Hand-over after the visit to the robotics teaching group

They run training labs on several campuses and want a full-size two-legged humanoid robot for teaching and demonstrations. They own the machines, and their own technicians repair them. Across their partners they expect 3,000 a year. It is a middle-priced product: price counts, but so does the cost of each repair.

What they need:
- Standing height 1.32 m, give or take 20 mm. No wider than 450 mm with the arms hanging, because of the aisles.
- At most 35 kg with battery.
- 23 driven joints, which their course software expects, plus two five-fingered hands that grip.
- 2 kg in each hand, carried close to the body. They would like to hold it at arm's length too.
- Walks at 1.5 m/s on level floors, and can stand on one leg.
- Two hours on one charge at an average of 210 W, from a 48 V class battery that is changed without tools.
- It carries the sensors that they already use: a lidar of 65 x 65 x 60 mm and 265 g, and a depth camera of 90 x 25 x 25 mm. It must see the floor from 1 m ahead.
- An emergency stop on the body and one by radio. Both must work when the computer has hung.
- It can hang from their gantry by two hooks while it is tested.

It works indoors and dry, among students. It will fall now and then. A technician with hand tools must be able to change a failed joint or a broken cover, and they want few kinds of spare joint on the shelf.

How it is made, and by whom, is open.

**Design reasoning**

**What a 35 kg walker asks of its joints**

1. **Sharing out 23 joints.** Six in each leg let the foot take any place and attitude. That leaves eleven: five in each arm and one at the waist. Seven-joint arms would need 27.

2. **Load cases, at 35 kg.**
   - One leg: the hip roll axis lies 116.5 mm from the middle, so it holds 35 × 9.81 × 0.1165 = 40 N m.
   - Deep crouch on both legs, thighs level: at most 17.5 × 9.81 × 0.305 = 52 N m at each knee.
   - Straight leg held level: 7 kg at about 0.28 m is 19 N m at the hip pitch.
   - Landing: I take three times body weight, 1,030 N on one foot.

**Two drive sizes for the whole body**

3. **One pattern, two sizes.** Nine large drives (Ø86 × 58) serve waist, hips and knees; fourteen small ones (Ø60 × 51) serve arms and ankles. Large drives throughout would add about 14 × 0.75 = 10.5 kg and break the mass limit.

4. **Planetary reducers.** Strain-wave gears have less backlash, but cost more and suffer from landing shocks. Two planetary stages can be driven backward, and motor current then tells the torque.

5. **Two ratios in the large size.** At 14.3:1 the drive gives 26 N m rated, too little for the hip roll's 40. At 22.5:1 it gives 40 rated and 120 peak, but only 1,150°/s against 1,830. So hip rolls and knees get 22.5; hip pitch, hip yaw and waist get 14.3. Technicians stock three kinds of drive.

6. **Holding the drives.** One crossed roller bearing carries each output. Where a frame holds a large drive by its front, two Ø4 dowels at 38 mm radius take 120 N m: 1.6 kN each, 126 MPa in shear.

**Pelvis, legs and feet**

7. **A pelvis that opens downward.** Both hip pitch drives lie back to back in a half barrel, 6 mm apart, with the waist drive above them. They go in from below, so the rings that hold them stay closed.

8. **Ankle drives in the calf.** A small drive directly on each ankle axis would give 25 N m and put its weight at the foot. Instead, two drives in the calf tilt the foot on a forged cross, through 43 mm cranks and rods. They add in pitch (34 N m peak) and oppose in roll (24). On one foot, 34 N m holds the weight 34 / (35 × 9.81) = 0.1 m ahead of the ankle. A rod carries 25 / 0.043 = 580 N with the crank square to it, and under 800 N at the ends of travel. Ø6 steel over 211 mm buckles at about 3 kN.

9. **Ankle bushes.** Landing and both rods together give 1,030 + 1,600 N on two bushes of 8 × 7.5 mm: 22 MPa.

**Shoulders inside 450 mm**

10. **Pitch drives in the chest.** The robot is 369 mm wide at the elbows. Pitch drives outside the chest would add 2 × 51 mm and make it 471. The yaw drive sits inside the upper arm for the same slimness.

11. **Arm torque.** With the forearm level and the upper arm hanging, 2 kg at 262 mm is 5.1 N m at the elbow, plus about 1.7 for the forearm and hand. The shoulder axis lies 25 mm further back and holds about 7.5; both drives are rated 8. At full reach, 473 mm, the load alone is 9.3 N m.

**Hands, head and power**

12. **Five servos a hand.** A motor in each of 14 finger joints would be heavy and costly. One worm servo turns each digit's root, and crossed straps bend the further joints. The worm holds a grip without current. Hooked 40 mm out, each of four fingers needs 4.9 N × 0.04 = 0.2 N m; the servo is rated 0.3.

13. **Lidar over the neck, camera in front.** The lidar hangs upside down and looks through a window in its bent carrier and through a face that passes infrared. The window lets it see 57° down.

14. **Battery and stops.** A 421 Wh pack slides into the left flank on latches. The stop button on the back and the radio receiver open the power board's main switch directly, without the computer.

15. **Cables through the joints.** Every drive has a Ø7 cable way. Legs have 2.15 mm power wires, arms 1.6 mm, and each limb has one data pair. The legs' trunk is clamped in the torso's floor and twists over the 110 mm below it, through the waist drive.

**How the pieces are made at 3,000 robots a year**

- Frames, drive housings and finger links: die-cast aluminium A380. Only seats, lands and holes are machined, so walls stand along the die's pull.
- Limb covers: 2 mm die-cast A380, stiff where they run about 1 mm from a turning drive. They draw without slides.
- Trunk, hip and calf covers, shoulder hoods, inner knee and elbow caps, shoes and palms: moulded PC-ABS. Helmet and face: moulded PC.
- Ankle strut and foot plate: forged 6061-T6; ankle cross: forged C45. Landing loads pass through them.
- Bearing rings, lids, output flanges and rotor shafts: turned.
- Head carrier and battery bay: cut by laser and bent.
- Sole and heel pad: die-cut rubber.
- Bought: motors, reducers, bearings, servos, rod ends, sensors, computer and battery.

**Order of assembly**

1. Build and calibrate the drives.
2. Stand the waist drive on the pelvis, then raise the hip pitch drives into it.
3. Add hip brackets, roll drives and their hoods. Hang on each leg, built on the bench.
4. Bolt the waist bracket and torso on; a long driver reaches the torso's floor screws through holes in its roof.
5. Fit shoulder drives, electronics and neck, then close the back and chest.
6. Insert the battery; add the head, then the arms.

Cables are threaded before each joint closes. For service, a drive comes out as a unit with its screws and dowels.

**Check against the brief**

- Height: met. The head's top is at 1,343 and the straight-legged sole at 12 on the same datum, so 1,331 mm, of 1,340 at most.
- Width: met, 369 mm of 450.
- Mass: to be weighed. The pieces add up to about 34 kg.
- 23 joints and two hands: met.
- 2 kg close to the body: not shown. About 7.5 N m at the shoulder against 8 rated leaves 6% on an estimated arm, which has to be weighed; if it comes out over 8, the upper arm must lean back.
- 2 kg at arm's length: missed as a lasting load. The load's 9.3 N m and about 6.5 for the arm itself make 16, which is over the rating of 8 though under the 25 N m peak, so short moves only. A large drive at each shoulder pitch, rated 26, would hold it, but at Ø86 it runs into the steel plate under the neck, and 34 + 2 × 0.75 = 35.5 kg breaks the mass limit: are short moves enough for the courses?
- 1.5 m/s: to be tested.
- One leg: 40 N m against 40 rated, with nothing to spare; how long it can stand is to be tested. If the drive overheats, the trunk must lean over that leg.
- Two hours: 421 / 210 = 2.0 h, also without reserve; to be tested. A pack worn to 80%, its usual end of life, gives 1.6 h, so it must grow to 525 Wh, about 0.6 kg more.
- Tool-free battery change: met, with the left arm swung aside.
- Floor from 1 m: met. The window's 57° reaches the floor 0.8 m ahead, and even 52° would reach it at 0.99 m.
- Stops: met. There are no brakes, though, so a stopped robot sinks or falls unless it hangs. So each driver board shorts its motor's windings when its supply drops, and the legs give way slowly, at a speed still to be tested. It can still topple, so it may stand or walk only on a short gantry line or behind a barrier that stands beyond its fall.
- Gantry: met. Two long-shank M6 eyes, which are not part of the robot, take the place of the collar's screws in the steel plate under the neck. Each carries 35 × 9.81 / 2 = 172 N, which bends the plate at under 40 MPa of its 235. The head is wider than the eyes' 116 mm, so the lines need a spreader bar. Whether eyes and plate also hold a robot that topples into its line must still be tested.
- Repairs: missed at the waist and hips. The hood's two halves are bonded round the hip roll drive, and must be cut and replaced to reach the pitch and roll drives. The waist drive's screws lie above the pitch drives, so it needs the same. In each forearm, the hand's converter lies below the roll drive's output screws, and glued in it would block the way to them. So one M2.5 screw through the forearm's tube holds it, and its loom needs 70 mm of slack, which isn't drawn yet: with hand and covers off, it comes down the 62 mm that free it from the tube. Its cooling without glue has to be tested. Other large covers are screwed on, but the shoulder front's screws lie under a bonded disc that has to be pried off. Before release, the hood's halves must be screwed together instead of bonded. Where the screws go has to be worked out: under the roll drive the skin leaves 8 mm, and only 5 where the front half slips over the bracket's ring, while the covers' usual bosses are 9.2 and 5.4 mm wide. The model still has the bonded hood.
- Few spares: met, three kinds of drive.
- Indoors and dry: met. The output bearings are sealed; the robot isn't waterproof.
- Falls: not shown. The blow on head, arms and covers has to be worked out and drop-tested before release.
- Price: not costed, and neither is a repair; both need quotes for the drives first.

Two more points are open: a deep crouch asks 52 N m of a knee rated 40, so the controller must end it within a time still to be worked out from the motor's heating. The hanging arm meets the chest about 8° inward, so the controller must stop it at 5°.

design.py (build123d, millimetres) builds the pieces and their assembly, and ends with product, the parts list, where each made piece names the folder of its shop programs. Its other words: bodies: what moves as one, the first standing still; joins: how the copies of a body hold; joints: a tree, each at 0 in the pose drawn; loops: pins that close a linkage; couples: gears, screws, belts and cables; cables: drawn only; order: each copy with the way it comes from, and how far; show: about six seconds of the product at work; yearly: how many are made in a year; spec: the ratings, loads, sizes and flows of such a product; drives: what moves each axis; tools: tool points with their payload; balances: it walks, flies, swims or balances. Part 1 of 5:

FILE: design.py
"""A 1.32 m humanoid robot with 23 driven axes, and five servos in each hand.

Between two joint drives stands a die-cast aluminium frame, under die-cast or moulded covers; ankles and feet are forged, and each forearm is a turned tube.
A link's pieces are drawn in that link's frame: the origin on its joint, x outward (left side), y backward, z up.
"""

import math
from bisect import bisect
from collections import defaultdict, namedtuple
from functools import cache
from itertools import accumulate
from types import SimpleNamespace as Sizes

from build123d import *


# ---------------------------------------------------------------- axes
HIP_X, HIP_Z = 64.5, 665  # hip pitch outputs, in the trunk's frame
HIP_ROLL_AT, HIP_TILT = (52, 0, -26), 10
HIP_YAW_AT = (0, -25, -124)
KNEE_AT = (2, 78, -150)
SHANK, CROSS_DROP, SOLE_DROP = 296, 18, 34
WAIST_Z = HIP_Z + 104  # output face of the waist drive
SHOULDER_X, SHOULDER_Z, SHOULDER_TILT = 100, 1085, 16
SHOULDER_ROLL_AT = (38, 0, -14)
ARM_YAW_AT = (6, 0, -145)
ELBOW_AT = (0, -25.5, -66)
FOREARM_AT = (0, 10, -100)

# ---------------------------------------------------------------- general sizes
WALL, SKIN, SEAM = 4, 2, 0.2  # frames, covers, and the gap between two covers
DRAFT, SHUT_OFF, STOCK = 1.5, 3, 0.5  # degrees on walls, and where a mould's halves shut on each other; machining stock on castings
PRESS, SLIP, LEAD_IN, BOND_LINE = 0.02, 0.04, 0.4, 0.08
PITCH = {2: 0.4, 2.5: 0.45, 3: 0.5, 4: 0.7, 5: 0.8, 6: 1}
CLEARANCE = {2: 2.4, 2.5: 2.9, 3: 3.4, 4: 4.5, 5: 5.5, 6: 6.6}
SUNK_HEAD = {2: 4.48, 2.5: 5.6, 3: 6.72, 4: 8.96, 5: 11.2}  # ISO 10642
CAP_HEAD = {2: 3.8, 2.5: 4.5, 3: 5.5, 4: 7, 5: 8.5, 6: 10}  # ISO 4762

# ================================================================ modelling helpers
X, Y, Z = Vector(1, 0, 0), Vector(0, 1, 0), Vector(0, 0, 1)
AXES = {"x": X, "y": Y, "z": Z}


def point(axis, u, v, w):
    """The point at w along the axis; u and v are the other two coordinates in the order x, y, z."""
    return Vector(*{"x": (w, u, v), "y": (u, w, v), "z": (u, v, w)}[axis])


def polar(radius, angles):
    return [(radius * math.cos(math.radians(a)), radius * math.sin(math.radians(a))) for a in angles]


def around(centre, spots):
    return [(centre[0] + u, centre[1] + v) for u, v in spots]


def facing(origin, normal):
    """A plane whose x runs along the link's x, or along its y where the normal is x."""
    normal = Vector(normal).normalized()
    across = Y if abs(normal.X) > 0.7 else X
    return Plane(origin, across - normal * across.dot(normal), normal)


def peg(axis, u, v, d, w0, w1, draft=DRAFT):
    """A round post of diameter d at w0 that narrows toward w1 (widens, with a negative draft)."""
    length, base = abs(w1 - w0), facing(point(axis, u, v, w0), AXES[axis] * (w1 - w0))
    return Solid.make_cone(d / 2, d / 2 - length * math.tan(math.radians(draft)), length, base) if draft else Solid.make_cylinder(d / 2, length, base)


def block(xs, ys, zs):
    return Solid.make_box(*(abs(b - a) for a, b in (xs, ys, zs)), Plane((min(xs), min(ys), min(zs))))


def belt(axis, circles, w, grow=0.0):
    """The outline that runs anticlockwise round circles (u, v, r), moved out by grow. A negative r is an inside corner."""
    circles = [(u, v, r + grow) for u, v, r in circles]
    normals = []
    for (u, v, r), (p, q, s) in zip(circles, circles[1:] + circles[:1]):
        normals.append(math.atan2(q - v, p - u) - math.acos((r - s) / math.hypot(p - u, q - v)))
    on = lambda c, a: point(axis, c[0] + c[2] * math.cos(a), c[1] + c[2] * math.sin(a), w)
    edges = []
    for k, c in enumerate(circles):
        a, b = normals[k - 1], normals[k]
        sweep = (b - a) % math.tau if c[2] > 0 else -((a - b) % math.tau)
        edges += [Edge.make_three_point_arc(on(c, a), on(c, a + sweep / 2), on(c, b)), Edge.make_line(on(c, b), on(circles[(k + 1) % len(circles)], b))]
    return Wire(edges)


def pad(axis, circles, w0, w1, draft=DRAFT, grow=0.0):
    """A prism on a belt at w0 that narrows toward w1 (widens, with a negative draft)."""
    if not draft:
        return Solid.extrude(Face(belt(axis, circles, w0, grow)), AXES[axis] * (w1 - w0))
    return Solid.make_loft([belt(axis, circles, w0, grow), belt(axis, circles, w1, grow - abs(w1 - w0) * math.tan(math.radians(draft)))], ruled=True)


def rounded(u0, u1, v0, v1, r):
    """The circles of a rectangle with round corners, or of a slot."""
    return list(dict.fromkeys([(u0 + r, v0 + r, r), (u1 - r, v0 + r, r), (u1 - r, v1 - r, r), (u0 + r, v1 - r, r)]))


def turned(profile, plane=Plane.XY):
    """A solid of revolution from (r, z) corners, about the plane's normal."""
    return plane * Solid.revolve(Face(Wire.make_polygon([(r, 0, z) for r, z in profile])), 360, Axis.Z)


def ring(bore, outside, z0, z1):
    return [(bore / 2, z0), (outside / 2, z0), (outside / 2, z1), (bore / 2, z1)]


def revolved(profile):
    """Revolves (r, z) corners about z in the part that is being built."""
    add(turned(profile))


def cut(*solids):
    add(list(solids), mode=Mode.SUBTRACT)


# Machined features. Each lies on a plane whose normal points out of the metal.
Flat = namedtuple("Flat", "plane spots d height through", defaults=(0,))  # a round face, cleared to that height; through: the bore by which it is reached from behind
Bore = namedtuple("Bore", "plane spots d depth")  # a fit, with a lead-in
Drilled = namedtuple("Drilled", "plane spots d depth sink tool", defaults=(0, 0))  # depth at full diameter; sink: the countersink's diameter; tool: its cutter's, where that trims ribs
Tapped = namedtuple("Tapped", "plane spots d depth")  # depth of thread
Pocket = namedtuple("Pocket", "plane us vs r height")  # a rectangle with round corners, cleared from that height down to the plane
DRILL_POINT = math.tan(math.radians(20))  # 140 degree drills
TAP_RUNOUT = 2.5  # pitches that the drill goes beyond the thread


def feature_profile(f):
    r = f.d / 2
    if isinstance(f, Flat):
        return [(0, 0), (r, 0), (r, f.height), (0, f.height)]
    if isinstance(f, Bore):
        return [(0, -f.depth), (r, -f.depth), (r, -LEAD_IN), (r + LEAD_IN, 0), (r + LEAD_IN, 0.3), (0, 0.3)]
    if isinstance(f, Tapped):
        core, floor = r - PITCH[f.d] / 2, f.depth + TAP_RUNOUT * PITCH[f.d]
        return [(0, -floor - core * DRILL_POINT), (core, -floor), (core, -f.depth), (r, -f.depth), (r, 1), (0, 1)]
    cone = [(f.tool / 2, (f.tool - f.sink) / 2), (f.tool / 2, 4), (0, 4)] if f.tool else [(f.sink / 2 + 1, 1), (0, 1)]
    mouth = [(r, r - f.sink / 2), *cone] if f.sink else [(r, 1), (0, 1)]
    return [(0, -f.depth - r * DRILL_POINT), (r, -f.depth), *mouth]


def machine(features):
    """Takes machined features out of the part that is being built."""
    for f in features:
        if isinstance(f, Pocket):
            cut(pad("z", rounded(*f.us, *f.vs, f.r), 0, f.height, 0).moved(f.plane.location))
        else:
            tool = turned(feature_profile(f))
            cut(*(tool.moved(f.plane.location * Pos(u, v)) for u, v in f.spots))


def behind(plane, depth):
    """The same spots (u, -v), seen from the other side of a wall that deep."""
    return Plane(plane.origin - plane.z_dir * depth, plane.x_dir, -plane.z_dir)


def flipped(spots):
    return [(u, -v, *rest) for u, v, *rest in spots]


def on(axis, side, w, spots=((0, 0),)):
    """A plane at w along an axis that looks to one side, and the spots (the other two coordinates of the link) on it."""
    plane = facing(AXES[axis] * w, AXES[axis] * side)
    return plane, [tuple(plane.to_local_coords(point(axis, *spot[:2], w)))[:2] for spot in spots]


def pocket(axis, side, w, us, vs, r, height):
    plane, (a, b) = on(axis, side, w, zip(us, vs))
    return Pocket(plane, sorted((a[0], b[0])), sorted((a[1], b[1])), r, height)


CENTRE = [(0, 0)]


# ---------------------------------------------------------------- sculpted bodies
# A row is (u, a0, a1, b0, b1, n0, n1): at u along the body, the section runs from a0 to a1 and from b0 to b1 in the other two
# coordinates (in the order x, y, z); n0 and n1 say how full it is toward b0 and b1 (2 an ellipse, 5 nearly square). An eighth number is the b of its widest line.


def quadrant(wide, deep, n, crease):
    """Fine runs of points from (wide, 0) to (0, deep). A crease (share of the width, rise) gives a nearly flat face its own run."""
    share, rise = crease or (0, 0)
    last = math.acos(share ** (n / 2))
    rise = min(rise, deep / 3)
    side = [(wide * abs(math.cos(t)) ** (2 / n) if share or k < 200 else 0, (deep - rise) * (math.sin(t) / math.sin(last)) ** (2 / n)) for k in range(201) for t in [last * k / 200]]
    return [side, [(wide * share * k / 20, deep - rise * (k / 20) ** 2) for k in range(20, -1, -1)]] if share else [side]


def spline(fine, steps):
    run = [0, *accumulate((b - a).length for a, b in zip(fine, fine[1:]))]

    def at(s):
        i = min(bisect(run, s), len(fine) - 1) - 1
        return fine[i] + (fine[i + 1] - fine[i]) * ((s - run[i]) / (run[i + 1] - run[i]))

    step = run[-1] / steps
    ways = [(fine[1] - fine[0]).normalized() * step, (fine[-1] - fine[-2]).normalized() * step]
    return Edge.make_spline([at(step * k) for k in range(steps + 1)], ways, parameters=list(range(steps + 1)), scale=False)


def section(row, along, pull, side, parting, lean, shear, crease, bow):
    """The half of a section that stands on the parting, leaning in by the draft; the whole section if the pull runs along the body."""
    u, a0, a1, b0, b1, n0, n1, mid = row
    across_a = pull == "xyz".replace(along, "")[0]
    a, b = ((a0 + a1) / 2, mid) if pull == along else (parting, mid) if across_a else ((a0 + a1) / 2, parting)

    def runs(sa, sb):
        wide, deep, out = abs((a1 if sa > 0 else a0) - a), abs((b1 if sb > 0 else b0) - b), []
        for run in quadrant(wide, deep, n1 if sb > 0 else n0, crease if sb < 0 else None):
            if across_a:
                run = [(p, q * (1 - min(lean * p / deep, 0.6 * p / wide)), p) for p, q in run]
            else:
                run = [(p * (1 - min(lean * q / wide, 0.6 * q / deep)), q, q) for p, q in run]
            out.append([point(along, a + sa * p, b + sb * q, u + shear * h + bow * (p / wide) ** 2) for p, q, h in run])
        return out

    def arch(first, second):
        second = [run[::-1] for run in second[::-1]]
        return [*first[:-1], first[-1] + second[0][1:], *second[1:]]

    if pull == along:
        parts = arch(runs(1, 1), runs(-1, 1)) + arch(runs(-1, -1), runs(1, -1))
    elif across_a:
        parts = arch(*([run[::-1] for run in runs(side, sb)[::-1]] for sb in (-1, 1)))
    else:
        parts = arch(runs(1, side), runs(-1, side))
    edges = [spline(run, 3 if len(run) < 50 else 8 if len(run) < 250 else 16) for run in parts]
    return Wire(edges if pull == along else [*edges, Edge.make_line(parts[-1][-1], parts[0][0])])


def crown(row, depth, na, nb):
    """Rows that close the body over depth beyond a row. na, nb: how square it ends in a and in b (2 is round)."""
    u, a0, a1, b0, b1, *rest = row
    a, b = (a0 + a1) / 2, rest[2] if len(rest) > 2 else (b0 + b1) / 2
    shrink = lambda t, n: (1 - t ** n) ** (1 / n)
    return [(u + depth * t, a + (a0 - a) * f, a + (a1 - a) * f, b + (b0 - b) * g, b + (b1 - b) * g, *rest)
            for t in (0.25, 0.5, 0.7, 0.83, 0.92, 0.965, 0.985) for f, g in [(shrink(t, na), shrink(t, nb))]]


def fine_rows(rows):
    """Rows at steps of about half a millimetre, on curves that pass through the given ones and never overshoot them."""
    steps = [row_step(a, b) for a, b in zip(rows, rows[1:])]
    rates = [[(v - u) / h for u, v in zip(a, b)] for a, b, h in zip(rows, rows[1:], steps)]
    slopes = [rates[0], *([2 * p * q / (p + q) if p * q > 0 else 0 for p, q in zip(a, b)] for a, b in zip(rates, rates[1:])), rates[-1]]
    out = []
    for k, h in enumerate(steps):
        count = math.ceil(2 * h)
        for t in (i / count for i in range(count)):
            out.append([(1 + 2 * t) * (1 - t) ** 2 * a + t * (1 - t) ** 2 * h * p + t * t * (3 - 2 * t) * b + t * t * (t - 1) * h * q
                        for a, b, p, q in zip(rows[k], rows[k + 1], slopes[k], slopes[k + 1])])
    return [*out, list(rows[-1])]


def row_step(a, b):
    return math.hypot(b[0] - a[0], max(abs(v - u) for u, v in zip(a[1:5], b[1:5])))


def hollowed(rows, wall, closed, past):
    """The rows of the room inside a wall. It ends inside a closed end and runs past an open one."""
    out, us = [], [r[0] for r in rows]
    for r in rows:
        if us[0] + wall * closed[0] * 1.15 <= r[0] <= us[-1] - wall * closed[1] * 1.15:
            near = [(s, math.sqrt(max(wall * wall - (s[0] - r[0]) ** 2, 0))) for s in rows[bisect(us, r[0] - wall):bisect(us, r[0] + wall)]]
            out.append([r[0], *(max(s[i] + w for s, w in near) if i % 2 else min(s[i] - w for s, w in near) for i in (1, 2, 3, 4)), *r[5:]])
    onward = lambda a, b: [v + (v - u) * past / abs(a[0] - b[0]) for v, u in zip(a, b)]
    return [onward(out[0], out[6])] * (not closed[0]) + out + [onward(out[-1], out[-7])] * (not closed[1])


def skin(rows, along, pull, side=1, parting=0, wall=0, closed=(False, False), crease=None, fold=None, step=9, seams=0, slant=0, bevel=None):
    """A smooth solid through rows, on one side of a parting, or the room inside its wall. fold: (u, bow) of a crease round the body. seams: the draft of its open ends;
    slant: the degrees by which the parting leans back on its way down; bevel: the u of a second, level crease. A wedge on each open end of the room lets the core shut on the cavity at a slope."""
    rows = sorted((*r, (r[3] + r[4]) / 2)[:8] for r in rows)
    breaks = [fold and fold[0], bevel]
    cuts = [0, *(k for k, r in enumerate(rows) if r[0] in breaks), len(rows) - 1]
    fine = [row for a, b in zip(cuts, cuts[1:]) for row in fine_rows(rows[a:b + 1])[:-1]] + [list(rows[-1])]
    fine = hollowed(fine, wall, closed, 1.5) if wall else fine
    run = [0, *accumulate(row_step(a, b) for a, b in zip(fine, fine[1:]))]
    marks = [0, *(run[k] for k, r in enumerate(fine) if r[0] in breaks), run[-1]]
    slope, base = math.tan(math.radians(DRAFT)), parting - side * (1.5 if wall else 0.5)

    def wire(s, wedge=0):
        i = min(bisect(run, s), len(fine) - 1) - 1
        row = [a + (b - a) * (s - run[i]) / (run[i + 1] - run[i]) for a, b in zip(fine[i], fine[i + 1])]
        near = [max(0, 1 - gone / 45) for gone in (s, run[-1] - s)]
        leans = [slope if shut else math.tan(math.radians(seams)) for shut in closed]
        shear = leans[0] * near[0] - leans[1] * near[1] if pull != along else 0
        bow = fold[1] * max(0, 1 - (abs(row[0] - fold[0]) / 80) ** 2) ** 2 if fold else 0
        foot, rise = base - row[0] * math.tan(math.radians(slant)), wedge * math.tan(math.radians(SHUT_OFF))
        height = abs(row[(1 if pull == "xyz".replace(along, "")[0] else 3) + (side > 0)] - foot)
        return section([row[0] + rise * (height + 5), *row[1:]], along, pull, side, foot, slope * (pull != along), shear - rise, crease, bow)

    spans = [[wire(a + (b - a) * k / count) for k in range(count + 1)] for a, b in zip(marks, marks[1:]) for count in [max(round((b - a) / step), 6)]]
    if wall and pull != along:
        spans = [[wire(0, -1), spans[0][0]]] * (not closed[0]) + spans + [[spans[-1][-1], wire(run[-1], 1)]] * (not closed[1])
    if len(spans) == 1:
        return Solid.make_loft(spans[0])
    solid = Solid(Shell([Face(spans[0][0]), *(face for span in spans for face in Shell.make_loft(span).faces()), Face(spans[-1][-1])]))
    return solid.fix()


def shell(rows, along, pull, side=1, parting=0, wall=SKIN, **how):
    return skin(rows, along, pull, side, parting, **how), skin(rows, along, pull, side, parting, wall, **how)


# A moulding is what lies under its top and over its under: both stand on the parting and narrow along the pull, so both halves of the mould draw off.
Moulding = namedtuple("Moulding", "pull side parting top under drilled slant", defaults=((), 0))


def beyond(pull, w, side):
    """All that lies on one side of w."""
    spans = [(w, w + side * 700) if axis == pull else (-1500, 1500) for axis in "xyz"]
    return block(*spans)


def past_parting(form, side):
    return beyond(form.pull, 0, side).rotate(Axis.X, form.slant).moved(Pos(AXES[form.pull] * form.parting))


def shaped(solid, plus=(), less=()):
    with BuildPart() as body:
        add(solid)
        for extra in plus:
            add(extra, clean=False)
        for gone in less:
            add(gone, clean=False, mode=Mode.SUBTRACT)
    return body.part


COVER_SCREW, COVER_FLOOR, TAPPING, SKIN_HOLE = 2.5, 1.8, 2.9, 2.5


def pry_slot(x, z, side, parting=0):
    """A slot in one cover's edge, into which the other's gate leaves its scar."""
    return pad("y", rounded(x - 8, x + 8, z - 8, z + 8, 2), parting - side, parting + side * 0.7, 10)


def moulding(pull, side, parting, bodies, top_plus=(), top_less=(), under_plus=(), under_less=(), studs=(), posts=(), pilot=2.35, holes=(), slant=0):
    """studs (u, v, w, d): a sunk boss that lands at w, for a screw from outside. posts (u, v, w): a boss that ends at w, with a pilot hole for a tapping screw from inside.
    holes (axis, u, v, w, countersink): a small hole in the skin at w, cored if it lies along the pull and else drilled."""
    top, under = bodies
    drilled = [Drilled(*on(axis, math.copysign(1, w), w, [(u, v)]), SKIN_HOLE, SKIN + 2, *sink) for axis, u, v, w, *sink in holes if axis != pull]
    under_plus = [*under_plus, *(peg(pull, u, v, SKIN_HOLE + 0.2, w - side * (SKIN + 2), w + side * 1.5, 1) for axis, u, v, w, *_ in holes if axis == pull)]
    far = lambda w: w + side * 95
    wells = [peg(pull, u, v, 2 * d + 0.4, w + side * COVER_FLOOR, far(w), -0.75) for u, v, w, d in studs]
    bosses = [peg(pull, u, v, 2 * d + 3.4, w, far(w), -0.75) for u, v, w, d in studs] + [peg(pull, u, v, 5.4, w, far(w), -0.5) for u, v, w in posts]
    pins = [peg(pull, u, v, d + 0.5, w - side * 0.5, w + side * (COVER_FLOOR + 0.5), 1) for u, v, w, d in studs] + [peg(pull, u, v, pilot, w - side * 0.5, w + side * 9.5, 0.5) for u, v, w in posts]
    under = shaped(shaped(under, under_plus, [*under_less, *bosses]), pins)
    return Moulding(pull, side, parting, shaped(top, top_plus, [*top_less, *wells]), under, drilled, slant)


def moulded(form):
    """Lays a moulding into the part that is being built."""
    add(form.top, clean=False)
    add(past_parting(form, -form.side), clean=False, mode=Mode.SUBTRACT)
    add(form.under, clean=False, mode=Mode.SUBTRACT)
    for f in form.drilled:
        add(turned(feature_profile(f)).moved(f.plane.location * Pos(*f.spots[0])), clean=False, mode=Mode.SUBTRACT)


def both_flanks(*holes):
    return [("x", u, v, k * w, *sink) for u, v, w, *sink in holes for k in (1, -1)]


def make_right(make_left):
    return make_left().mirror(Plane.YZ)


# A casting or forging as it leaves its die, with what is machined afterwards. under: what the second half of the die forms beyond the parting;
# slide: the way that a side core draws out, and its room.
Blank = namedtuple("Blank", "pull side parting metal features under slide", defaults=(None, None))


def slab(pull, parting, normal, face, back, centre, r, draft=1):
    """A wide wall that stands along the pull. Its face, at that coordinate along the normal, has stock; its back lies where it is given at the centre."""
    across, c = "xyz".replace(pull, "").replace(normal, ""), dict(zip("xyz".replace(normal, ""), centre))
    side, out, slope = math.copysign(1, c[pull] - parting), math.copysign(1, face - back), math.tan(math.radians(draft))
    spot, tip = lambda **at: Vector(at["x"], at["y"], at["z"]), c[pull] + side * (r + 1)
    levels = [[spot(**{pull: p, across: a, normal: w}) for a, w in ((c[across] - 90, f), (c[across] + 90, f), (c[across] + 90, b), (c[across] - 90, b))]
              for p in (parting, tip) for f, b in [(face + out * (STOCK + abs(tip - p) * slope), back - out * (c[pull] - p) * side * slope)]]
    return Solid.make_loft([Wire.make_polygon(level) for level in levels], ruled=True)


def upright(pull, parting, normal, face, back, centre, r, roots, draft=1):
    """The part of a slab that runs from roots (two places across) on the parting to a round end of radius r about centre."""
    across, c = "xyz".replace(pull, "").replace(normal, ""), dict(zip("xyz".replace(normal, ""), centre))
    side, out = math.copysign(1, c[pull] - parting), math.copysign(1, face - back)
    feet = [tuple({pull: parting - 2 * side, across: a}[k] for k in c) + (1,) for a in roots]
    circles = [(*centre, r), *feet]
    if (circles[1][0] - centre[0]) * (circles[2][1] - centre[1]) < (circles[1][1] - centre[1]) * (circles[2][0] - centre[0]):
        circles.reverse()
    return pad(normal, circles, face + out * 5, back - out * 5, 0) & slab(pull, parting, normal, face, back, centre, r, draft)


def rib(pull, base, a, b, thick=3, draft=DRAFT):
    """A rib on the level base from a to b, each (u, v, w of its edge)."""
    slope, way = math.tan(math.radians(draft)), Vector(b[0] - a[0], b[1] - a[1]).normalized()

    def end(u, v, w, out):
        flare = abs(w - base) * slope
        return Wire.make_polygon([point(pull, u + way.X * out * f - way.Y * k * (thick / 2 + f), v + way.Y * out * f + way.X * k * (thick / 2 + f), h)
                                  for k, f, h in ((-1, flare, base), (1, flare, base), (1, 0, w), (-1, 0, w))])

    return Solid.make_loft([end(*a, -1), end(*b, 1)], ruled=True)


def cell(corners, inset, r):
    """The circles of a pocket between ribs, whose middle lines run anticlockwise through corners."""
    points, circles = [Vector(c) for c in corners], []
    for before, at, after in zip(points[-1:] + points, points, points[1:] + points[:1]):
        a, b = (before - at).normalized(), (after - at).normalized()
        centre = at + (a + b) * ((inset + r) / a.cross(b).length)
        circles.append((centre.X, centre.Y, r))
    return circles


def post(pull, u, v, d, base, top, draft=DRAFT):
    """A boss of diameter d at its top."""
    return peg(pull, u, v, d, top, base, -draft)


def cored(pull, u, v, d, parting, side):
    """The cast hole in a web for a bore of diameter d."""
    return peg(pull, u, v, d - 1.6, parting - side * 0.01, parting + side * 7, -2)


def finished(blank):
    """Lays a blank into the part that is being built, and machines it."""
    add(blank.metal)
    machine(blank.features)


def dished(axis, r0, w0, r1, w1, dr, dw, rise=0.0, u=0, v=0):
    """A drum from radius r0 at w0 to r1 at w1, closed by a round edge dr by dw and a face that rises to its middle."""
    bend = [(r1 - dr * (1 - math.cos(a)), w1 + dw * math.sin(a)) for a in (math.radians(k) for k in (0, 25, 50, 70, 90))]
    corners = [Vector(r, 0, w) for r, w in (bend[-1], (0, w1 + dw + rise), (0, w0), (r0, w0), bend[0])]
    edge = Edge.make_spline([Vector(r, 0, w) for r, w in bend], [corners[4] - corners[3], corners[1] - corners[0]])
    return facing(point(axis, u, v, 0), AXES[axis]) * Solid.revolve(Face(Wire([edge, *(Edge.make_line(a, b) for a, b in zip(corners, corners[1:]))])), 360, Axis.Z)


# ================================================================ joint drives
# z = 0 is the output face; bearing, two-stage planetary reducer, motor, encoders and board follow toward -z.
GEAR_WALL, WINDING_GAP, AIR_GAP = 2, 1, 0.5
ROTOR_BEARING = Sizes(name="BEARING 6801", bore=12, outside=21, width=5, inner=14.9, outer=15.3, lip=19)
BEARING_PRESS = 0.008  # k5 on the shafts, N6 in the housing
HOUSING_FACE = -0.15  # the output bearing stands out of the housing, so that the bearing ring squeezes it
BEARINGS_END, HUB_END, DRUM_TOP = -9.5, -11.8, -13  # from where the motor's room begins
SNAP_RING = Sizes(bore=18.4, groove=21.8, thick=1, width=1.1, gap=4)  # it shuts the rotor's bearings in
RING_PLATE, LID_PLATE, PILOT_HEIGHT, LID_BOSS, LID_BOSS_HEIGHT, LID_ROOM, LID_OPENING = 2.5, 2, 1.5, 41, 2.5, 38.5, 27
TUBE_D, TUBE_BORE, TUBE_MOUTH, SUN_STEM, SUN_BORE = 8, 7, 0.25, 10, 8.5
BOARD_HOLE, BOARD_SCREWS, PAD_T = 9, polar(22, (90, 210, 330)), 0.3
TERMINAL_RADIUS, TERMINAL_HEIGHT, SOCKET_RADIUS = 9.5, 3, 8.8  # two screw terminals and the bus sockets stand in the lid's opening
# The stator's three phase pins and two thermistor pins enter sockets in the board as the lid goes on.
PHASE_ANGLES, THERMISTOR_ANGLES, THERMISTOR_PIN = (30, 150, 270), (66, 74), 0.7
# Both encoders read tracks of 1.28 mm poles, whose field is gone 2 mm away. The output's disc has two (32 and 31 pairs), which give its absolute angle; the rotor's ring has 40 pairs.
POLE, TRACK_PITCH, TRACK_FACE = 1.28, 3.6, 1.4  # the tracks face the board from that far, 0.4 over the chips
OUTPUT_DISC = Sizes(pairs=32, outside=28.6, thick=1.5, hub=9.4, length=4.5)
ROTOR_RING = Sizes(pairs=40, bore=26, rim=30.2, outside=35, thick=1, length=3)
FLANGE, DOWEL_TOP, DOWEL_PLAY, RING_EDGE = 7.5, 10.8, 0.02, 0.25


def drive_sizes(**given):
    s = Sizes(**given)
    s.gear_length = sum(s.gear_faces) + 5
    s.gear_end = -s.bearing_width - s.gear_length
    s.motor = s.gear_end - GEAR_WALL  # the motor's room begins here
    s.stack = s.motor - WINDING_GAP - s.winding
    s.winding_end = s.stack - s.stack_length - s.winding
    s.board = s.winding_end - s.board_gap
    s.board_d, s.tracks, s.pad = s.stator - 1, s.board + TRACK_FACE, s.board - s.board_t - PAD_T
    s.lid = LID_BOSS_HEIGHT - s.length  # the rear mounting face
    s.rear = s.lid + LID_PLATE
    s.mounts, s.ring_screws, s.lid_screws = polar(s.circle / 2, s.mount_angles), polar(s.circle / 2 - 2, s.ring_angles), polar(s.stator / 2 + 2, (90, 270))
    s.front_pins, s.rear_pins = polar(s.circle / 2 - 2, (90, 270) * s.pinned), polar(s.circle / 2, (30, 150) * s.pinned)
    s.outputs, s.dowel = polar(s.output_circle / 2, range(0, 360, 60)), polar(s.output_circle / 2, (90,))
    s.keys, s.stator_key = polar((s.bearing_outside + s.gear_ring) / 4, range(45, 360, 90)), [(s.bearing_outside / 2 - 1.2, 0)]
    s.contacts = [(*p, d) for d, angles in ((s.phase_pin, PHASE_ANGLES), (THERMISTOR_PIN, THERMISTOR_ANGLES)) for p in polar(s.stator / 2 - 4, angles)]
    return s


# Torques and phase currents are rated and peak. At peak torque both motors work at an air-gap shear under 70 kPa, and at rated torque under 22.
LARGE = drive_sizes(name="Large", d=86, length=58, circle=80, screw=3, mount_angles=range(0, 360, 60), ring_angles=(30, 150, 210, 330), pinned=True, lid_edge=1.2,
                    bearing_bore=50, bearing_outside=66, bearing_width=8, gear_faces=(6.5, 4), gear_ring=58, key_d=3, tube="Large cable tube", tube_length=47,
                    stator=75, stator_bore=59, stack_length=18, winding=2.5, rotor_bore=52, torques=(2, 6.6), amps=(20, 69), phase_pin=2, board_gap=1, board_t=1.6, board_name="Large driver board",
                    bearing_hub=27, ring_bore=61, pilot=66, output_circle=38, output_screw=5, output_thread=9.2, output_pilot=24, dowel_d=5, dowel_length=16, hub=55, plate=89)
SMALL = drive_sizes(name="Small", d=60, length=51, circle=55, screw=2.5, mount_angles=range(45, 360, 90), ring_angles=range(0, 360, 90), pinned=False, lid_edge=0.7,
                    bearing_bore=30, bearing_outside=41, bearing_width=5, gear_faces=(4.5, 4.5), gear_ring=36, key_d=2, tube="Cable tube", tube_length=40,
                    stator=50, stator_bore=35, stack_length=14, winding=3, rotor_bore=29, torques=(0.55, 1.7), amps=(7.8, 24), phase_pin=1.5, board_gap=2, board_t=1.2, board_name="Driver board",
                    bearing_hub=25, ring_bore=38, pilot=44, output_circle=23, output_screw=3, output_thread=6.5, output_pilot=14, dowel_d=2.5, dowel_length=14, hub=35, plate=62.5)
# size, the two stages' ratios, peak and rated torque at the output (N m), speed (degrees a second), grams of the reducer. The hip's roll has the knee's drive.
KNEE_DRIVE = Sizes(name="Knee", size=LARGE, stages=(4.5, 5), peak=120, rated=40, speed=1150, grams=270)
HIP_DRIVE = Sizes(name="Hip", size=LARGE, stages=(4.5, 3.18), peak=88, rated=26, speed=1830, grams=260)
ARM_DRIVE = Sizes(name="Arm", size=SMALL, stages=(3.56, 4.5), peak=25, rated=8, speed=2120, grams=90)
MOUNT_THREAD, STATOR_KEY = 7, 2
FRONT_PIN, REAR_PIN = Sizes(d=4, length=12, depth=5.7), Sizes(d=3, length=12, depth=5.5)  # dowels between a large drive and its frame; depth: in the housing


def housing_front_bore(s):
    r = s.bearing_outside / 2
    return [(r + LEAD_IN, HOUSING_FACE), (r, HOUSING_FACE - LEAD_IN), (r, s.gear_end), (ROTOR_BEARING.lip / 2, s.gear_end)]


def housing_stator_bore(s):
    r = s.stator / 2
    return [(r + LEAD_IN, s.rear), (r, s.rear + LEAD_IN), (r, s.stack), (r - 1.4, s.stack)]


def housing_bearing_bore(s):
    r, end = (ROTOR_BEARING.outside - BEARING_PRESS) / 2, s.motor + HUB_END
    return [(r + 0.3, end), (r, end + 0.3), (r, s.motor + 0.5), (ROTOR_BEARING.lip / 2, s.motor + 0.5)]


def housing_groove(s):
    return ring(ROTOR_BEARING.lip, SNAP_RING.groove, s.motor + BEARINGS_END - SNAP_RING.width, s.motor + BEARINGS_END)


def housing_features(s):
    front, floor, rear = Plane.XY.offset(HOUSING_FACE), Plane.XY.offset(s.gear_end), behind(Plane.XY, -s.rear)
    pins = [Bore(front, s.front_pins, FRONT_PIN.d - PRESS, FRONT_PIN.depth + 1), Bore(rear, flipped(s.rear_pins), REAR_PIN.d - PRESS, REAR_PIN.depth + 1)]
    return [Tapped(front, s.mounts + s.ring_screws, s.screw, MOUNT_THREAD), Drilled(floor, s.keys, s.key_d, GEAR_WALL + 0.2), Drilled(floor, s.stator_key, STATOR_KEY, GEAR_WALL + 0.2),
            Tapped(rear, s.mounts, s.screw, MOUNT_THREAD), Tapped(rear, s.lid_screws, 2, 5), *pins * s.pinned]


def housing_pockets(s):
    """Cored pockets between the screws, which keep the wall round the reducer even."""
    r, step = (s.d + s.bearing_outside) / 4, 180 / len(s.mounts)
    half = step / 2 - math.degrees(5.7 / r)
    return [pad("z", [(*p, 3) for p in polar(r, (a - half, a + half))], 1, s.gear_end + 2.5, 1) for a in (step / 2 + k * step for k in range(2 * len(s.mounts)))]


def make_drive_housing(s):
    hub, end, slope = s.bearing_hub / 2, s.motor + HUB_END, math.tan(math.radians(2))
    with BuildPart() as housing:
        revolved([(s.d / 2, s.rear), (s.d / 2, HOUSING_FACE), *housing_front_bore(s), *housing_bearing_bore(s)[::-1], (hub, end), (hub - HUB_END * slope, s.motor),
                  (s.stator / 2 - 1.4 - 4 * slope, s.motor), *housing_stator_bore(s)[::-1]])
        cut(*housing_pockets(s), turned(housing_groove(s)))
        machine(housing_features(s))
    return housing.part


def ring_profile(s):
    r, pilot, top = s.ring_bore / 2, (s.pilot - SLIP) / 2, RING_PLATE + PILOT_HEIGHT
    return [(r, 0), (s.d / 2, 0), (s.d / 2, RING_PLATE), (pilot, RING_PLATE), (pilot, top - LEAD_IN), (pilot - LEAD_IN, top), (r, top)]


def ring_features(s):
    top, d = Plane.XY.offset(RING_PLATE), CLEARANCE[s.screw]
    return [Drilled(top, s.mounts, d, RING_PLATE + 0.5), Drilled(top, s.ring_screws, d, RING_PLATE + 0.5, SUNK_HEAD[s.screw]),
            *[Drilled(top, s.front_pins, FRONT_PIN.d + 0.1, RING_PLATE + 0.5)] * s.pinned]


def make_bearing_ring(s):
    with BuildPart() as clamp:
        revolved(ring_profile(s))
        machine(ring_features(s))
    return clamp.part


def lid_profile(s):
    spigot, boss, seat, top = (s.stator - SLIP) / 2, (LID_BOSS - SLIP) / 2, s.pad, -s.length
    return [(LID_ROOM / 2, seat), (spigot - LEAD_IN, seat), (spigot, seat - LEAD_IN), (spigot, s.rear), (s.d / 2, s.rear), (s.d / 2, s.lid + s.lid_edge), (s.d / 2 - s.lid_edge, s.lid), (boss, s.lid),
            (boss, top + LEAD_IN), (boss - LEAD_IN, top), (LID_OPENING / 2, top), (LID_OPENING / 2, top + 1.3), (LID_ROOM / 2, top + 1.3)]


def lid_features(s):
    outside, d = behind(Plane.XY, -s.lid), CLEARANCE[s.screw]
    return [Drilled(outside, s.mounts, d, LID_PLATE + 0.3), Drilled(outside, s.lid_screws, CLEARANCE[2], LID_PLATE + 0.3, SUNK_HEAD[2]),
            Tapped(Plane.XY.offset(s.pad), BOARD_SCREWS, 2, 4.2), *[Drilled(outside, flipped(s.rear_pins), REAR_PIN.d + 0.1, LID_PLATE + 0.3)] * s.pinned]


def make_drive_lid(s):
    with BuildPart() as lid:
        revolved(lid_profile(s))
        machine(lid_features(s))
    return lid.part


def flange_profile(s):
    """It clamps the output bearing's inner ring, and carries the next link on a pilot."""
    r, pilot, top = s.hub / 2, (s.output_pilot - SLIP) / 2, FLANGE + PILOT_HEIGHT
    bore = s.output_pilot / 2
    return [(bore + LEAD_IN, 0), (r, 0), (r, FLANGE), (pilot, FLANGE), (pilot, top - LEAD_IN), (pilot - LEAD_IN, top), (bore - 2, top), (bore - 2, 2.5), (bore, 2.5), (bore, LEAD_IN)]


def flange_features(s):
    top = Plane.XY.offset(FLANGE)
    return [Drilled(top, s.outputs, CLEARANCE[s.output_screw], FLANGE + 0.5), Bore(top, s.dowel, s.dowel_d + DOWEL_PLAY, FLANGE + 0.5)]


def make_output_flange(s):
    with BuildPart() as flange:
        revolved(flange_profile(s))
        machine(flange_features(s))
    return flange.part


def shaft_profile(s):
    """z = 0 is where the motor's room begins."""
    journal, drum, bore, spigot = (ROTOR_BEARING.bore + BEARING_PRESS) / 2, (s.rotor_bore - SLIP) / 2, SUN_STEM / 2, (ROTOR_RING.bore - SLIP) / 2
    seat = s.tracks + ROTOR_RING.length - s.motor
    end = seat - ROTOR_RING.thick
    return [(bore + 0.3, 0.5), (journal - 0.3, 0.5), (journal, 0.2), (journal, BEARINGS_END), (7.2, BEARINGS_END), (7.2, DRUM_TOP), (drum - LEAD_IN, DRUM_TOP), (drum, DRUM_TOP - LEAD_IN), (drum, seat),
            (spigot, seat), (spigot, end + 0.3), (spigot - 0.3, end), (bore, end), (bore, 0.2)]


def make_rotor_shaft(s):
    with BuildPart() as shaft:
        revolved(shaft_profile(s))
    return shaft.part


def tube_profile(s):
    r, bore, end = TUBE_D / 2, TUBE_BORE / 2, s.tube_length
    return [(bore, TUBE_MOUTH), (bore + TUBE_MOUTH, 0), (r - 0.15, 0), (r, 0.3), (r, end - 0.3), (r - 0.15, end), (bore + TUBE_MOUTH, end), (bore, end - TUBE_MOUTH)]


def make_cable_tube(s):
    with BuildPart() as tube:
        revolved(tube_profile(s))
    return tube.part


def make_driver_board(s):
    """Its top faces the lid."""
    with BuildPart() as board:
        with BuildSketch():
            Circle(s.board_d / 2)
            Circle(BOARD_HOLE / 2, mode=Mode.SUBTRACT)
            with Locations(*flipped(BOARD_SCREWS)):
                Circle(1.1, mode=Mode.SUBTRACT)
            for u, v, d in flipped(s.contacts):
                with Locations((u, v)):
                    Circle(d / 2, mode=Mode.SUBTRACT)
        extrude(amount=s.board_t)
    return board.part


def pad_holes():
    return [(0, 0, LID_ROOM), *((u, v, CLEARANCE[2]) for u, v in BOARD_SCREWS)]


def make_thermal_pad(s):
    """Filled silicone on glass cloth: it insulates the board from the lid, which cools its bridge."""
    with BuildPart() as sheet:
        with BuildSketch():
            Circle(s.board_d / 2)
            for u, v, d in pad_holes():
                with Locations((u, v)):
                    Circle(d / 2, mode=Mode.SUBTRACT)
        extrude(amount=PAD_T)
    return sheet.part


def make_ring(bore, outside, width):
    """A bought ring: a bearing's race, a magnet, a spacer."""
    with BuildPart() as part:
        revolved(ring(bore, outside, 0, width))
        chamfer(part.edges().filter_by(GeomType.CIRCLE), RING_EDGE)
    return part.part


def make_stator(s):
    """z = 0 is the front of its stack. A peg clocks it in the housing."""
    r, bore, stack, winding = s.stator / 2 - 0.02, s.stator_bore / 2, s.stack_length, s.winding
    with BuildPart() as stator:
        revolved([(bore, 0), (bore + 1, 0), (bore + 1, winding), (r - 2.3, winding), (r - 2.3, 0), (r - RING_EDGE, 0), (r, -RING_EDGE), (r, -stack), (r - 2.3, -stack),
                  (r - 2.3, -stack - winding), (bore + 1, -stack - winding), (bore + 1, -stack), (bore, -stack)])
        add([peg("z", u, v, STATOR_KEY - 0.1, winding - 1, s.gear_end - 0.5 - s.stack, 0) for u, v in s.stator_key])
        add([peg("z", u, v, d - 0.02, 1 - stack - winding, s.board - s.board_t + 0.2 - s.stack, 0) for u, v, d in s.contacts])
    return stator.part


def make_rotor(s):
    """z = 0 is the front of its magnets; the step in its bore stops on the shaft's drum."""
    r, bore, step = s.stator_bore / 2 - AIR_GAP, s.rotor_bore / 2, s.motor + DRUM_TOP - s.stack
    with BuildPart() as rotor:
        revolved([(bore - 0.8, 0), (r, 0), (r, -s.stack_length), (bore, -s.stack_length), (bore, step), (bore - 0.8, step)])
    return rotor.part


def make_snap_ring():
    with BuildPart() as clip:
        revolved(ring(SNAP_RING.bore, SNAP_RING.groove, 0, SNAP_RING.thick))
        cut(block((-SNAP_RING.gap / 2, SNAP_RING.gap / 2), (0, SNAP_RING.groove), (0, SNAP_RING.thick)))
    return clip.part


def make_rotor_magnet():
    """z = 0 is its track."""
    m = ROTOR_RING
    with BuildPart() as magnet:
        revolved([(m.rim / 2, 0), (m.outside / 2, 0), (m.outside / 2, m.length), (m.bore / 2, m.length), (m.bore / 2, m.length - m.thick), (m.rim / 2, m.length - m.thick)])
    return magnet.part


def make_output_magnet():
    m, bore = OUTPUT_DISC, (TUBE_D - PRESS) / 2
    with BuildPart() as magnet:
        revolved([(bore, 0), (m.outside / 2, 0), (m.outside / 2, m.thick), (m.hub / 2, m.thick), (m.hub / 2, m.length), (bore + 0.3, m.length), (bore, m.length - 0.3)])
    return magnet.part


def gear_levels(kind):
    """From the front: the output carrier's web, the second stage, the first carrier's web, the first stage."""  # teeth aren't drawn
    s = kind.size
    return list(accumulate((-s.bearing_width, -2, -s.gear_faces[0], -2, -s.gear_faces[1])))


def planets(kind, stage, z0, z1):
    sun = kind.size.gear_ring / (kind.stages[stage] - 1)
    return [peg("z", u, v, (kind.size.gear_ring - sun) / 2 - 0.3, z0, z1, 0) for u, v in polar((kind.size.gear_ring + sun) / 4, (30, 150, 270))]


def make_reducer_ring(kind):
    s = kind.size
    with BuildPart() as case:
        revolved(ring(s.gear_ring, s.bearing_outside - SLIP, s.gear_end, -s.bearing_width))
        chamfer(case.edges().filter_by(GeomType.CIRCLE).group_by(SortBy.RADIUS)[-1], RING_EDGE)
        add([peg("z", u, v, s.key_d - 0.1, s.gear_end, s.motor + 0.2, 0) for u, v in s.keys])
    return case.part


def make_reducer_output(kind):
    s, z = kind.size, gear_levels(kind)
    r, pilot, tube_end = (s.bearing_bore + BEARING_PRESS) / 2, (s.output_pilot - SLIP) / 2, s.tracks + s.tube_length
    with BuildPart() as carrier:
        revolved([((TUBE_D - PRESS) / 2, z[1] + LEAD_IN), (TUBE_D / 2 + LEAD_IN, z[1]), (r + 2, z[1]), (r + 2, z[0]), (r, z[0]), (r, 0), (pilot, 0), (pilot, 2 - LEAD_IN), (pilot - LEAD_IN, 2), (pilot - 1.5, 2),
                  (TUBE_BORE / 2 + TUBE_MOUTH, tube_end + 0.5), (TUBE_BORE / 2 + TUBE_MOUTH, tube_end), ((TUBE_D - PRESS) / 2, tube_end)])
        add(planets(kind, 1, z[1], z[2] + 0.3))
        cut(*(peg("z", u, v, s.dowel_d - PRESS, 0, DOWEL_TOP - s.dowel_length, 0) for u, v in s.dowel))
        cut(*(peg("z", u, v, s.output_screw, 0, -s.output_thread, 0) for u, v in s.outputs))
    return carrier.part


def make_reducer_middle(kind):
    s, z = kind.size, gear_levels(kind)
    sun = s.gear_ring / (kind.stages[1] - 1) / 2
    with BuildPart() as carrier:
        revolved([(SUN_BORE / 2, z[1] - 0.3), (sun, z[1] - 0.3), (sun, z[2]), (s.gear_ring / 2 - 0.1, z[2]), (s.gear_ring / 2 - 0.1, z[3]), (SUN_BORE / 2, z[3])])
        add(planets(kind, 0, z[3], z[4]))
    return carrier.part


def make_reducer_sun(kind):
    s, z = kind.size, gear_levels(kind)
    sun, stem = s.gear_ring / (kind.stages[0] - 1) / 2, (SUN_STEM - SLIP) / 2
    with BuildPart() as pinion:
        revolved([(SUN_BORE / 2, z[3] - 0.1), (sun, z[3] - 0.1), (sun, z[4]), (7, z[4] - 0.2), (7, s.motor + 0.5), (stem, s.motor + 0.5), (stem, s.motor - 9), (SUN_BORE / 2, s.motor - 9)])
    return pinion.part


# ---------------------------------------------------------------- how a frame meets a drive
# A seat is the drive's plane in the frame's coordinates: its output face, looking out.
REAR_PLATE, HUB_SINK, SADDLE_PLAY, LID_CAP_SKIRT = 5, WALL + 0.4, 0.15, 8.5
HUB_DRAFT = 0.6  # where a wall is tall, or the output's screws bear on its cast face


def front_seat(s, seat, saddle=1.5):
    """A ring round the output, on the bearing ring's pilot. Ribs are bored to the housing, which bears on them over the saddle's length."""
    face = behind(seat, -RING_PLATE)
    return [Flat(face, CENTRE, s.d + (SADDLE_PLAY if saddle > 2 else 0.4), saddle), *ring_holes(s, face, s.pilot, WALL), *pin_holes(face, s.front_pins, FRONT_PIN, WALL)]


def rear_seat(s, seat, plate=REAR_PLATE, sunk=0):
    """A ring on the lid's boss; the screws' heads lie that much under its back."""
    return ring_holes(s, seat.offset(s.lid), LID_BOSS, plate, sunk) + pin_holes(seat.offset(s.lid), s.rear_pins, REAR_PIN, plate)


def pin_holes(face, spots, pin, plate):
    return [Bore(face, spots, pin.d + DOWEL_PLAY, plate + 0.5)] * bool(spots)


def ring_holes(s, face, pilot, plate, sunk=0):
    return [Bore(face, CENTRE, pilot, plate + 1.5), Drilled(behind(face, plate), s.mounts, CLEARANCE[s.screw], plate + 0.3, SUNK_HEAD[s.screw] + 2 * sunk)]


def hub_face(seat):
    return behind(seat, -FLANGE)


def hub_seat(s, seat, plate=HUB_SINK, sunk=True, tool=0, past=0.3):
    """A plate on the output flange: pilot, dowel and six screws. Holes for cap screws are drilled from the flange's side."""
    face, d = hub_face(seat), CLEARANCE[s.output_screw]
    holes = Drilled(behind(face, plate), s.outputs, d, plate + past, SUNK_HEAD[s.output_screw], tool) if sunk else Drilled(face, flipped(s.outputs), d, plate + past)
    return [Bore(face, CENTRE, s.output_pilot, plate + 0.5), Bore(face, flipped(s.dowel), s.dowel_d + DOWEL_PLAY, plate + 0.5), holes]


# ================================================================ standard screws
@cache
def make_screw(standard, d, length):
    """The origin is the middle of the face that bears on the work (of the head's top, if it is countersunk)."""
    r, tip = d / 2, [(0, -length), (d * 0.38, -length), (d / 2, d * 0.12 - length)]
    if standard == "ISO10642":
        head, top = [(r, r - SUNK_HEAD[d] / 2), (SUNK_HEAD[d] / 2, 0)], 0
    elif standard == "ISO4762":
        head, top = [(r, 0), (CAP_HEAD[d] / 2, 0), (CAP_HEAD[d] / 2, d)], d
    elif standard == "THIN":
        head, top = [(r, 0), (d, 0), (d, 0.3 * d)], 0.3 * d
    else:
        head, top = [(r, 0), (0.95 * d, 0), (0.95 * d, 0.4 * d), (0.65 * d, 0.8 * d)], 0.8 * d
    with BuildPart() as screw:
        revolved([*tip, *head, (0, top)])
        with BuildSketch(Plane.XY.offset(top)):
            RegularPolygon((0.8 if standard == "ISO4762" else 0.62) * r, 6, major_radius=False)
        extrude(amount=-0.45 * d, mode=Mode.SUBTRACT)
    return screw.part


# ================================================================ the skin: rows of every cover
THIGH_CREASE, THIGH_SEAM, THIGH_TOP, ARM_SEAM, SEAM_DRAFT = (0.56, 4), -140, -55.5, -86, 0.6
HIP_ROWS = [(-47.6, -55, 29, -30, 60, 3.4, 2.3, 20), (-38, -55.5, 30, -39, 59.5, 4, 2.45, 15), (-22, -56.5, 31.5, -49, 57.5, 4.4, 2.9, 7), (0, -57, 32, -53, 54.5, 4.2, 3.6, 1), (18, -57, 32, -50, 50.5, 4, 3.9, 0),
            (32, -57, 31.5, -42.5, 42.5, 3.6, 3.6, 0), (42, -55, 30, -33, 33, 3, 3, 0), (47.5, -50, 26.5, -25.5, 25.5, 2.6, 2.6, 0), (51, -36, 18, -18, 18, 2.2, 2.2, 0), (53, -18, 6, -9, 9, 2, 2, 0)]
UPPER_THIGH_ROWS = [(THIGH_SEAM, -46.3, 46.3, -70.3, 21.4, 2.05, 2.15), (-95, -46.8, 46.8, -74.5, 21.8, 2.05, 2.2), (THIGH_TOP, -47.6, 47.6, -76, 22.8, 2.05, 2.3), (-20, -46, 46, -74, 20, 2.05, 2.2), (6, -43.5, 43.5, -69, 14, 2.1, 2.2)]
UPPER_THIGH_ROWS += crown(UPPER_THIGH_ROWS[-1], 36, 3, 2.7)
THIGH_SLANT, THIGH_PARTING = 19, -4
THIGH_ROWS = [(THIGH_SEAM - HIP_YAW_AT[2] - 2, -46.2, 46.2, -45, 42.4, 2.05, 2.5), (-34, -44, 45.4, -41.3, 39.8, 2.05, 3), (-56, -40, 43, -34.5, 37.8, 2.1, 3.8), (-82, -35, 40.2, -23, 38.4, 2.2, 4.2),
              (-106, -30, 37.5, -8, 45.3, 2.4, 4.2), (-128, -27, 36, 7, 58, 2.6, 3.8), (-146, -24, 34, 21, 68, 2.7, 3.4), (-160, -22, 32, 33, 72, 2.7, 3.4)]  # its back is hollowed for the calf
SHIN_CREASE = (0.77, 2.8)
SHANK_ROWS = [(4, -36.5, 39.2, -52, 22, 3.2, 2.6), (-20, -37.5, 39.8, -52.6, 27, 3.3, 2.9), (-42, -39.5, 41, -53.4, 35, 3.7, 3.6), (-62, -41.5, 42, -53.8, 42.5, 3.9, 4.2), (-84, -42, 42.3, -53.6, 46.5, 3.9, 4.2),
              (-110, -41.3, 41.6, -52.6, 47, 3.9, 4.4), (-135, -40.2, 40.8, -50.8, 46.3, 3.5, 5.1), (-155, -39.2, 40.2, -49.2, 45.6, 3.3, 5.7), (-172, -37.6, 40.2, -44.6, 44.2, 3.7, 5.4), (-187.5, -34.8, 39.6, -35, 42, 3.6, 5)]

SHOE_ROWS = [(-118, -7, 7, -40, -17, 3, 3), (-115.5, -15, 15, -40, -13.5, 3, 3.2), (-109, -23, 23, -40, -10.5, 3, 3.6), (-98, -28.5, 28.5, -40, -7.5, 3, 3.6), (-78, -32.5, 32.5, -40, -2, 3, 3.1), (-56, -33.5, 33.5, -40, 9, 3, 2.6),
             (-33, -34, 34, -40, 20, 3, 2.6), (0, -34.5, 34.5, -40, 25, 3, 3.2), (22, -35, 35, -40, 26, 3, 3.4), (36, -32.5, 32.5, -40, 20, 3, 3), (46, -26.5, 26.5, -40, 9, 3, 2.7), (52, -17.5, 17.5, -40, -2, 3, 2.5), (55, -8, 8, -40, -10, 3, 2.4)]
BALL_RADIUS = 37.5
BALL_ROWS = [(ARM_SEAM, -27, 39, -32.6, 32.6, 2.1, 2.1), (-72, -25, 37.6, -32.2, 31.4, 2.3, 2.1), (-57, -23.5, 37.2, -35, 31.5, 2.9, 2.2), (-43, -24.2, 37.3, -40.2, 35.5, 3.75, 2.7), (-29, -29.5, 37.5, -41, 40.5, 3.9, 3.5),
             (-14, -35, 37.6, -41, 42.8, 3.9, 4.2), (0, -BALL_RADIUS, BALL_RADIUS, -41, 43.2, 3.8, 4.3)]
BALL_ROWS += crown(BALL_ROWS[-1], BALL_RADIUS, 2, 4.1)
ARM_ROWS = [(ARM_SEAM - ARM_YAW_AT[2] - 3, -33.2, 33.2, -32.9, 32.9, 2.15, 2.15), (28, -33.5, 33.5, -33.2, 33.2, 2.15, 2.15), (-2, -33.3, 33.3, -32.9, 32.9, 2.2, 2.2), (-13, -30, 32.5, -27.2, 30.4, 3.9, 2.9),
            (-25, -26.5, 31.8, -23.4, 27.6, 4.8, 3.7), (-40, -23.5, 30.8, -23, 25.4, 4.6, 4.4), (-51, -21.5, 30.3, -21.5, 21, 4.6, 4.5), (-59.5, -20.5, 30, -20, 16.5, 4.6, 4.6)]
ELBOW_ROWS = [(-50, -33.6, 37, -23.7, 43.6, 2.7, 2.4), (-41, -33.9, 37.4, -24.1, 43.9, 3.8, 3.4), (-28, -33.9, 37.3, -24.4, 40, 4.1, 4.1), (-14, -34, 36.7, -29, 34.6, 4.2, 4.5), (0, -34, 36.4, -32, 32, 4.6, 4.6)]
ELBOW_ROWS += crown(ELBOW_ROWS[-1], 32, 4.6, 2)
FOREARM_ROWS = [(36, -32.9, 32.9, -33.2, 33.2, 2.12, 2.12), (10, -33.2, 33.2, -33.5, 33.5, 2.15, 2.15), (-23, -32.7, 32.7, -33, 33, 2.15, 2.15), (-45, -27.6, 27.6, -28.3, 28.3, 2.2, 2.2), (-68, -24, 24, -24.6, 24.6, 2.3, 2.3),
                (-88, -23, 23, -23.2, 23.2, 2.3, 2.3), (-103, -23.5, 23.5, -24.5, 24.5, 2.3, 2.3)]
PALM_ROWS = [(-98, -23, 23, -22.7, 22.7, 2.05, 2.05), (-111.5, -22.9, 22.9, -26, 26, 2.2, 2.2), (-126, -17.5, 18, -34, 36, 3, 3), (-146, -13, 13.5, -36.5, 38.5, 4.2, 4.2), (-161.5, -11.5, 12, -36.5, 38.5, 4.6, 4.6)]
PALM_ROWS += crown(PALM_ROWS[-1], -6.3, 4, 6)[:5]
PELVIS_FOLD, PELVIS_CREASE = (HIP_Z + 50, 0), (0.5, 2)
PELVIS_ROWS = [(HIP_Z + z, -wide, wide, -deep, deep, n, n) for z, wide, deep, n in
               ((69, 60, 54, 2.8), (50, 68, 59, 2.8), (36, 62, 59.5, 2.9), (20, 50, 59, 3.2), (2, 42, 57.5, 3.5), (-18, 39, 52, 3.8), (-34, 37, 42, 4), (-45, 34, 27, 4), (-50, 30, 11, 4))]
CHEST_FOLD, CHEST_BEVEL, COLLAR_Z = (984, 16), 826, 1127  # the crease across the chest, and how far its ends rise; the bevel at the hem
TORSO_ROWS = [(812, -71, 71, -60, 57, 5.2, 5), (CHEST_BEVEL, -76, 76, -68.5, 62, 5.2, 5.2), (876, -87.2, 87.2, -72.7, 70, 5.2, 5.7), (935, -92, 92, -75, 75, 5.2, 5.6), (966, -94.5, 94.5, -78, 76.5, 5.1, 5.3),
              (CHEST_FOLD[0], -96.2, 96.2, -83, 77, 5, 5), (1010, -99, 99, -81, 76.7, 4.9, 4.8),
              (1045, -102, 102, -75.5, 75, 4.7, 4.4), (1080, -101.5, 101.5, -67, 69, 4.4, 4), (1105, -96, 96, -56, 59, 4, 3.8), (1120, -90, 90, -44, 48, 3.6, 3.6), (COLLAR_Z, -82, 82, -35, 39, 3.2, 3.2)]
COLLAR_ROWS = [(COLLAR_Z, -81, 81, -34.5, 38.5, 3.1, 3.1), (1130, -76, 76, -34.2, 38.2, 2.9, 2.9), (1135, -62, 62, -33.6, 37.6, 2.5, 2.5), (1143, -46, 46, -32.5, 36, 2.2, 2.2), (1155, -33, 33, -30.5, 34, 2.1, 2.1),
               (1172, -28, 28, -28.5, 32, 2.1, 2.1), (1204, -25, 25, -26, 28, 2.1, 2.1)]
HEAD_PARTING, COLLAR_SEAM, SEAM_DEPTH, HEAD_GATE = -30, 1190, 0.4, (-62.5, 1274)
HEAD_OUTLINE = (HEAD_PARTING, -62.8, 62.8, 1172.5, 1343, 2.17, 2.3, 1282)
FACE_ROWS = [HEAD_OUTLINE, (-41, -62.5, 62.5, 1172.8, 1340, 2.17, 2.35, 1282), (-52, -62.2, 62.2, 1173.1, 1331, 2.17, 2.6, 1282), (-62, -61.9, 61.9, 1173.5, 1317.5, 2.17, 3.1, 1282), (-80, -61.3, 61.3, 1174.5, 1296, 2.17, 3.2, 1282)]
HELMET_ROWS = [HEAD_OUTLINE, (-27, -62.67, 62.67, 1175, 1342.87, 2.05, 2.3, 1282.85), (-21, -62.4, 62.4, 1187, 1342.6, 1.65, 2.3, 1284.5), (-11, -61.6, 61.6, 1224, 1341.4, 1.6, 2.3, 1287), (0, -60.2, 60.2, 1259, 1339.2, 2, 2.35, 1289), (16, -57, 57, 1269, 1335, 2.6, 2.4, 1292),
               (36, -50.5, 50.5, 1271.5, 1327.5, 3.2, 2.5, 1295), (50, -39, 39, 1279, 1318.5, 2.6, 2.2, 1297), (59, -25, 25, 1288, 1309, 2.1, 2, 1298), (63, -11, 11, 1294, 1303, 2, 2, 1298.5)]

# ================================================================ pelvis (in the trunk's frame)
HIP_OUTPUT = 61
HIP_PITCH_SEAT, WAIST_SEAT = facing((HIP_OUTPUT, 0, HIP_Z), X), facing((0, 0, WAIST_Z), Z)
PELVIS_TOP = WAIST_Z + LARGE.lid
SENSOR = Sizes(size=(16, 12, 3), holes=[(-5.5, 0), (5.5, 0)])
PELVIS_BARREL, PELVIS_ROOM, PELVIS_ARCH = 47, LARGE.d / 2 + 0.4, 47.7  # radii about the hip pitch axis
PELVIS_LAND, PELVIS_STUDS = 47, [(x, PELVIS_TOP - REAR_PLATE / 2) for x in (-19, 19)]
SKIRT_ARCH = HIP_Z + 21  # the looms pass under the arch
SPLICE, PELVIS_SENSOR = Sizes(size=(44, 18, 8), y=PELVIS_LAND + 4, z=HIP_Z + 31), (0, HIP_Z + 33)  # the splice is on the rear skirt, where a finger reaches its sockets; the sensor on the front one


@cache
def pelvis_frame_blank():
    """A barrel that opens downward: the hip pitch drives lie in it, each on a ring at its end, and the waist drive stands on a tower in its middle."""
    s, inside, top, slope = LARGE, HIP_OUTPUT + RING_PLATE, PELVIS_TOP + STOCK, 1
    outside, taper = inside + WALL, STOCK + PELVIS_BARREL * math.tan(math.radians(slope))
    between = lambda x0, x1, way: pad("z", rounded(x0, x1, -60, 60, 1.5), HIP_Z, HIP_Z + way * 50, slope)
    barrel, tower = peg("x", 0, HIP_Z, 2 * PELVIS_BARREL, -80, 80, 0), rounded(-48.5, 48.5, -48.4, 48.4, 22)
    rings = [barrel & between(*sorted((k * (inside - taper), k * (outside + taper))), -1) for k in (1, -1)]
    arch = pad("y", [(-21, HIP_Z - 3, 2), (21, HIP_Z - 3, 2), (8, SKIRT_ARCH - 9, 9), (-8, SKIRT_ARCH - 9, 9)], -60, 60, 0)
    room = shaped(peg("x", 0, HIP_Z, 2 * PELVIS_ROOM, -80, 80, 0) & between(taper - inside, inside - taper, 1),
                  [pad("z", tower, HIP_Z, PELVIS_TOP - REAR_PLATE + 0.2, slope, -4.4), arch, peg("z", 0, 0, LID_BOSS - 1.2, PELVIS_TOP - REAR_PLATE - 1, top + 1, 2)])
    notch = pad("z", rounded(-inside - 0.1, inside + 0.1, -12, 12, 1.5), HIP_Z - PELVIS_ROOM + 3, HIP_Z - PELVIS_BARREL - 1, -slope)  # the outputs' dowels pass the rings' rims here
    metal = shaped(shaped(barrel & between(-outside - taper, outside + taper, 1), [pad("z", tower, HIP_Z, top, slope)], [room]), [cast - notch for cast in rings])
    features = [pocket("z", 1, PELVIS_TOP, (-80, 80), (-75, 75), 25, 1), *rear_seat(s, WAIST_SEAT), Tapped(*on("y", -1, -PELVIS_LAND, around(PELVIS_SENSOR, SENSOR.holes)), 2, 5)]
    for k in (1, -1):
        face = facing((k * outside, 0, HIP_Z), X * k)
        features += [Pocket(face, (-75, 75), (-75, 75), 25, 3), Bore(face, CENTRE, s.pilot, WALL + 2.5), Drilled(face, s.mounts, CLEARANCE[s.screw], WALL + 2.5, SUNK_HEAD[s.screw]),
                     *pin_holes(face, s.front_pins, FRONT_PIN, WALL + 2), Flat(behind(face, WALL), CENTRE, s.d + 0.4, 4, s.pilot),
                     pocket("y", k, k * PELVIS_LAND, (-46, 46), (HIP_Z - 12, top + 12), 7.5, 2), Tapped(*on("y", k, k * PELVIS_LAND, PELVIS_STUDS), COVER_SCREW, 7)]
    return Blank("z", 1, HIP_Z, metal, features, room)


def make_pelvis_frame():
    with BuildPart() as frame:
        finished(pelvis_frame_blank())
    return frame.part


PELVIS_GATE = (14, PELVIS_ROWS[-1][0])  # on the seam under the crotch
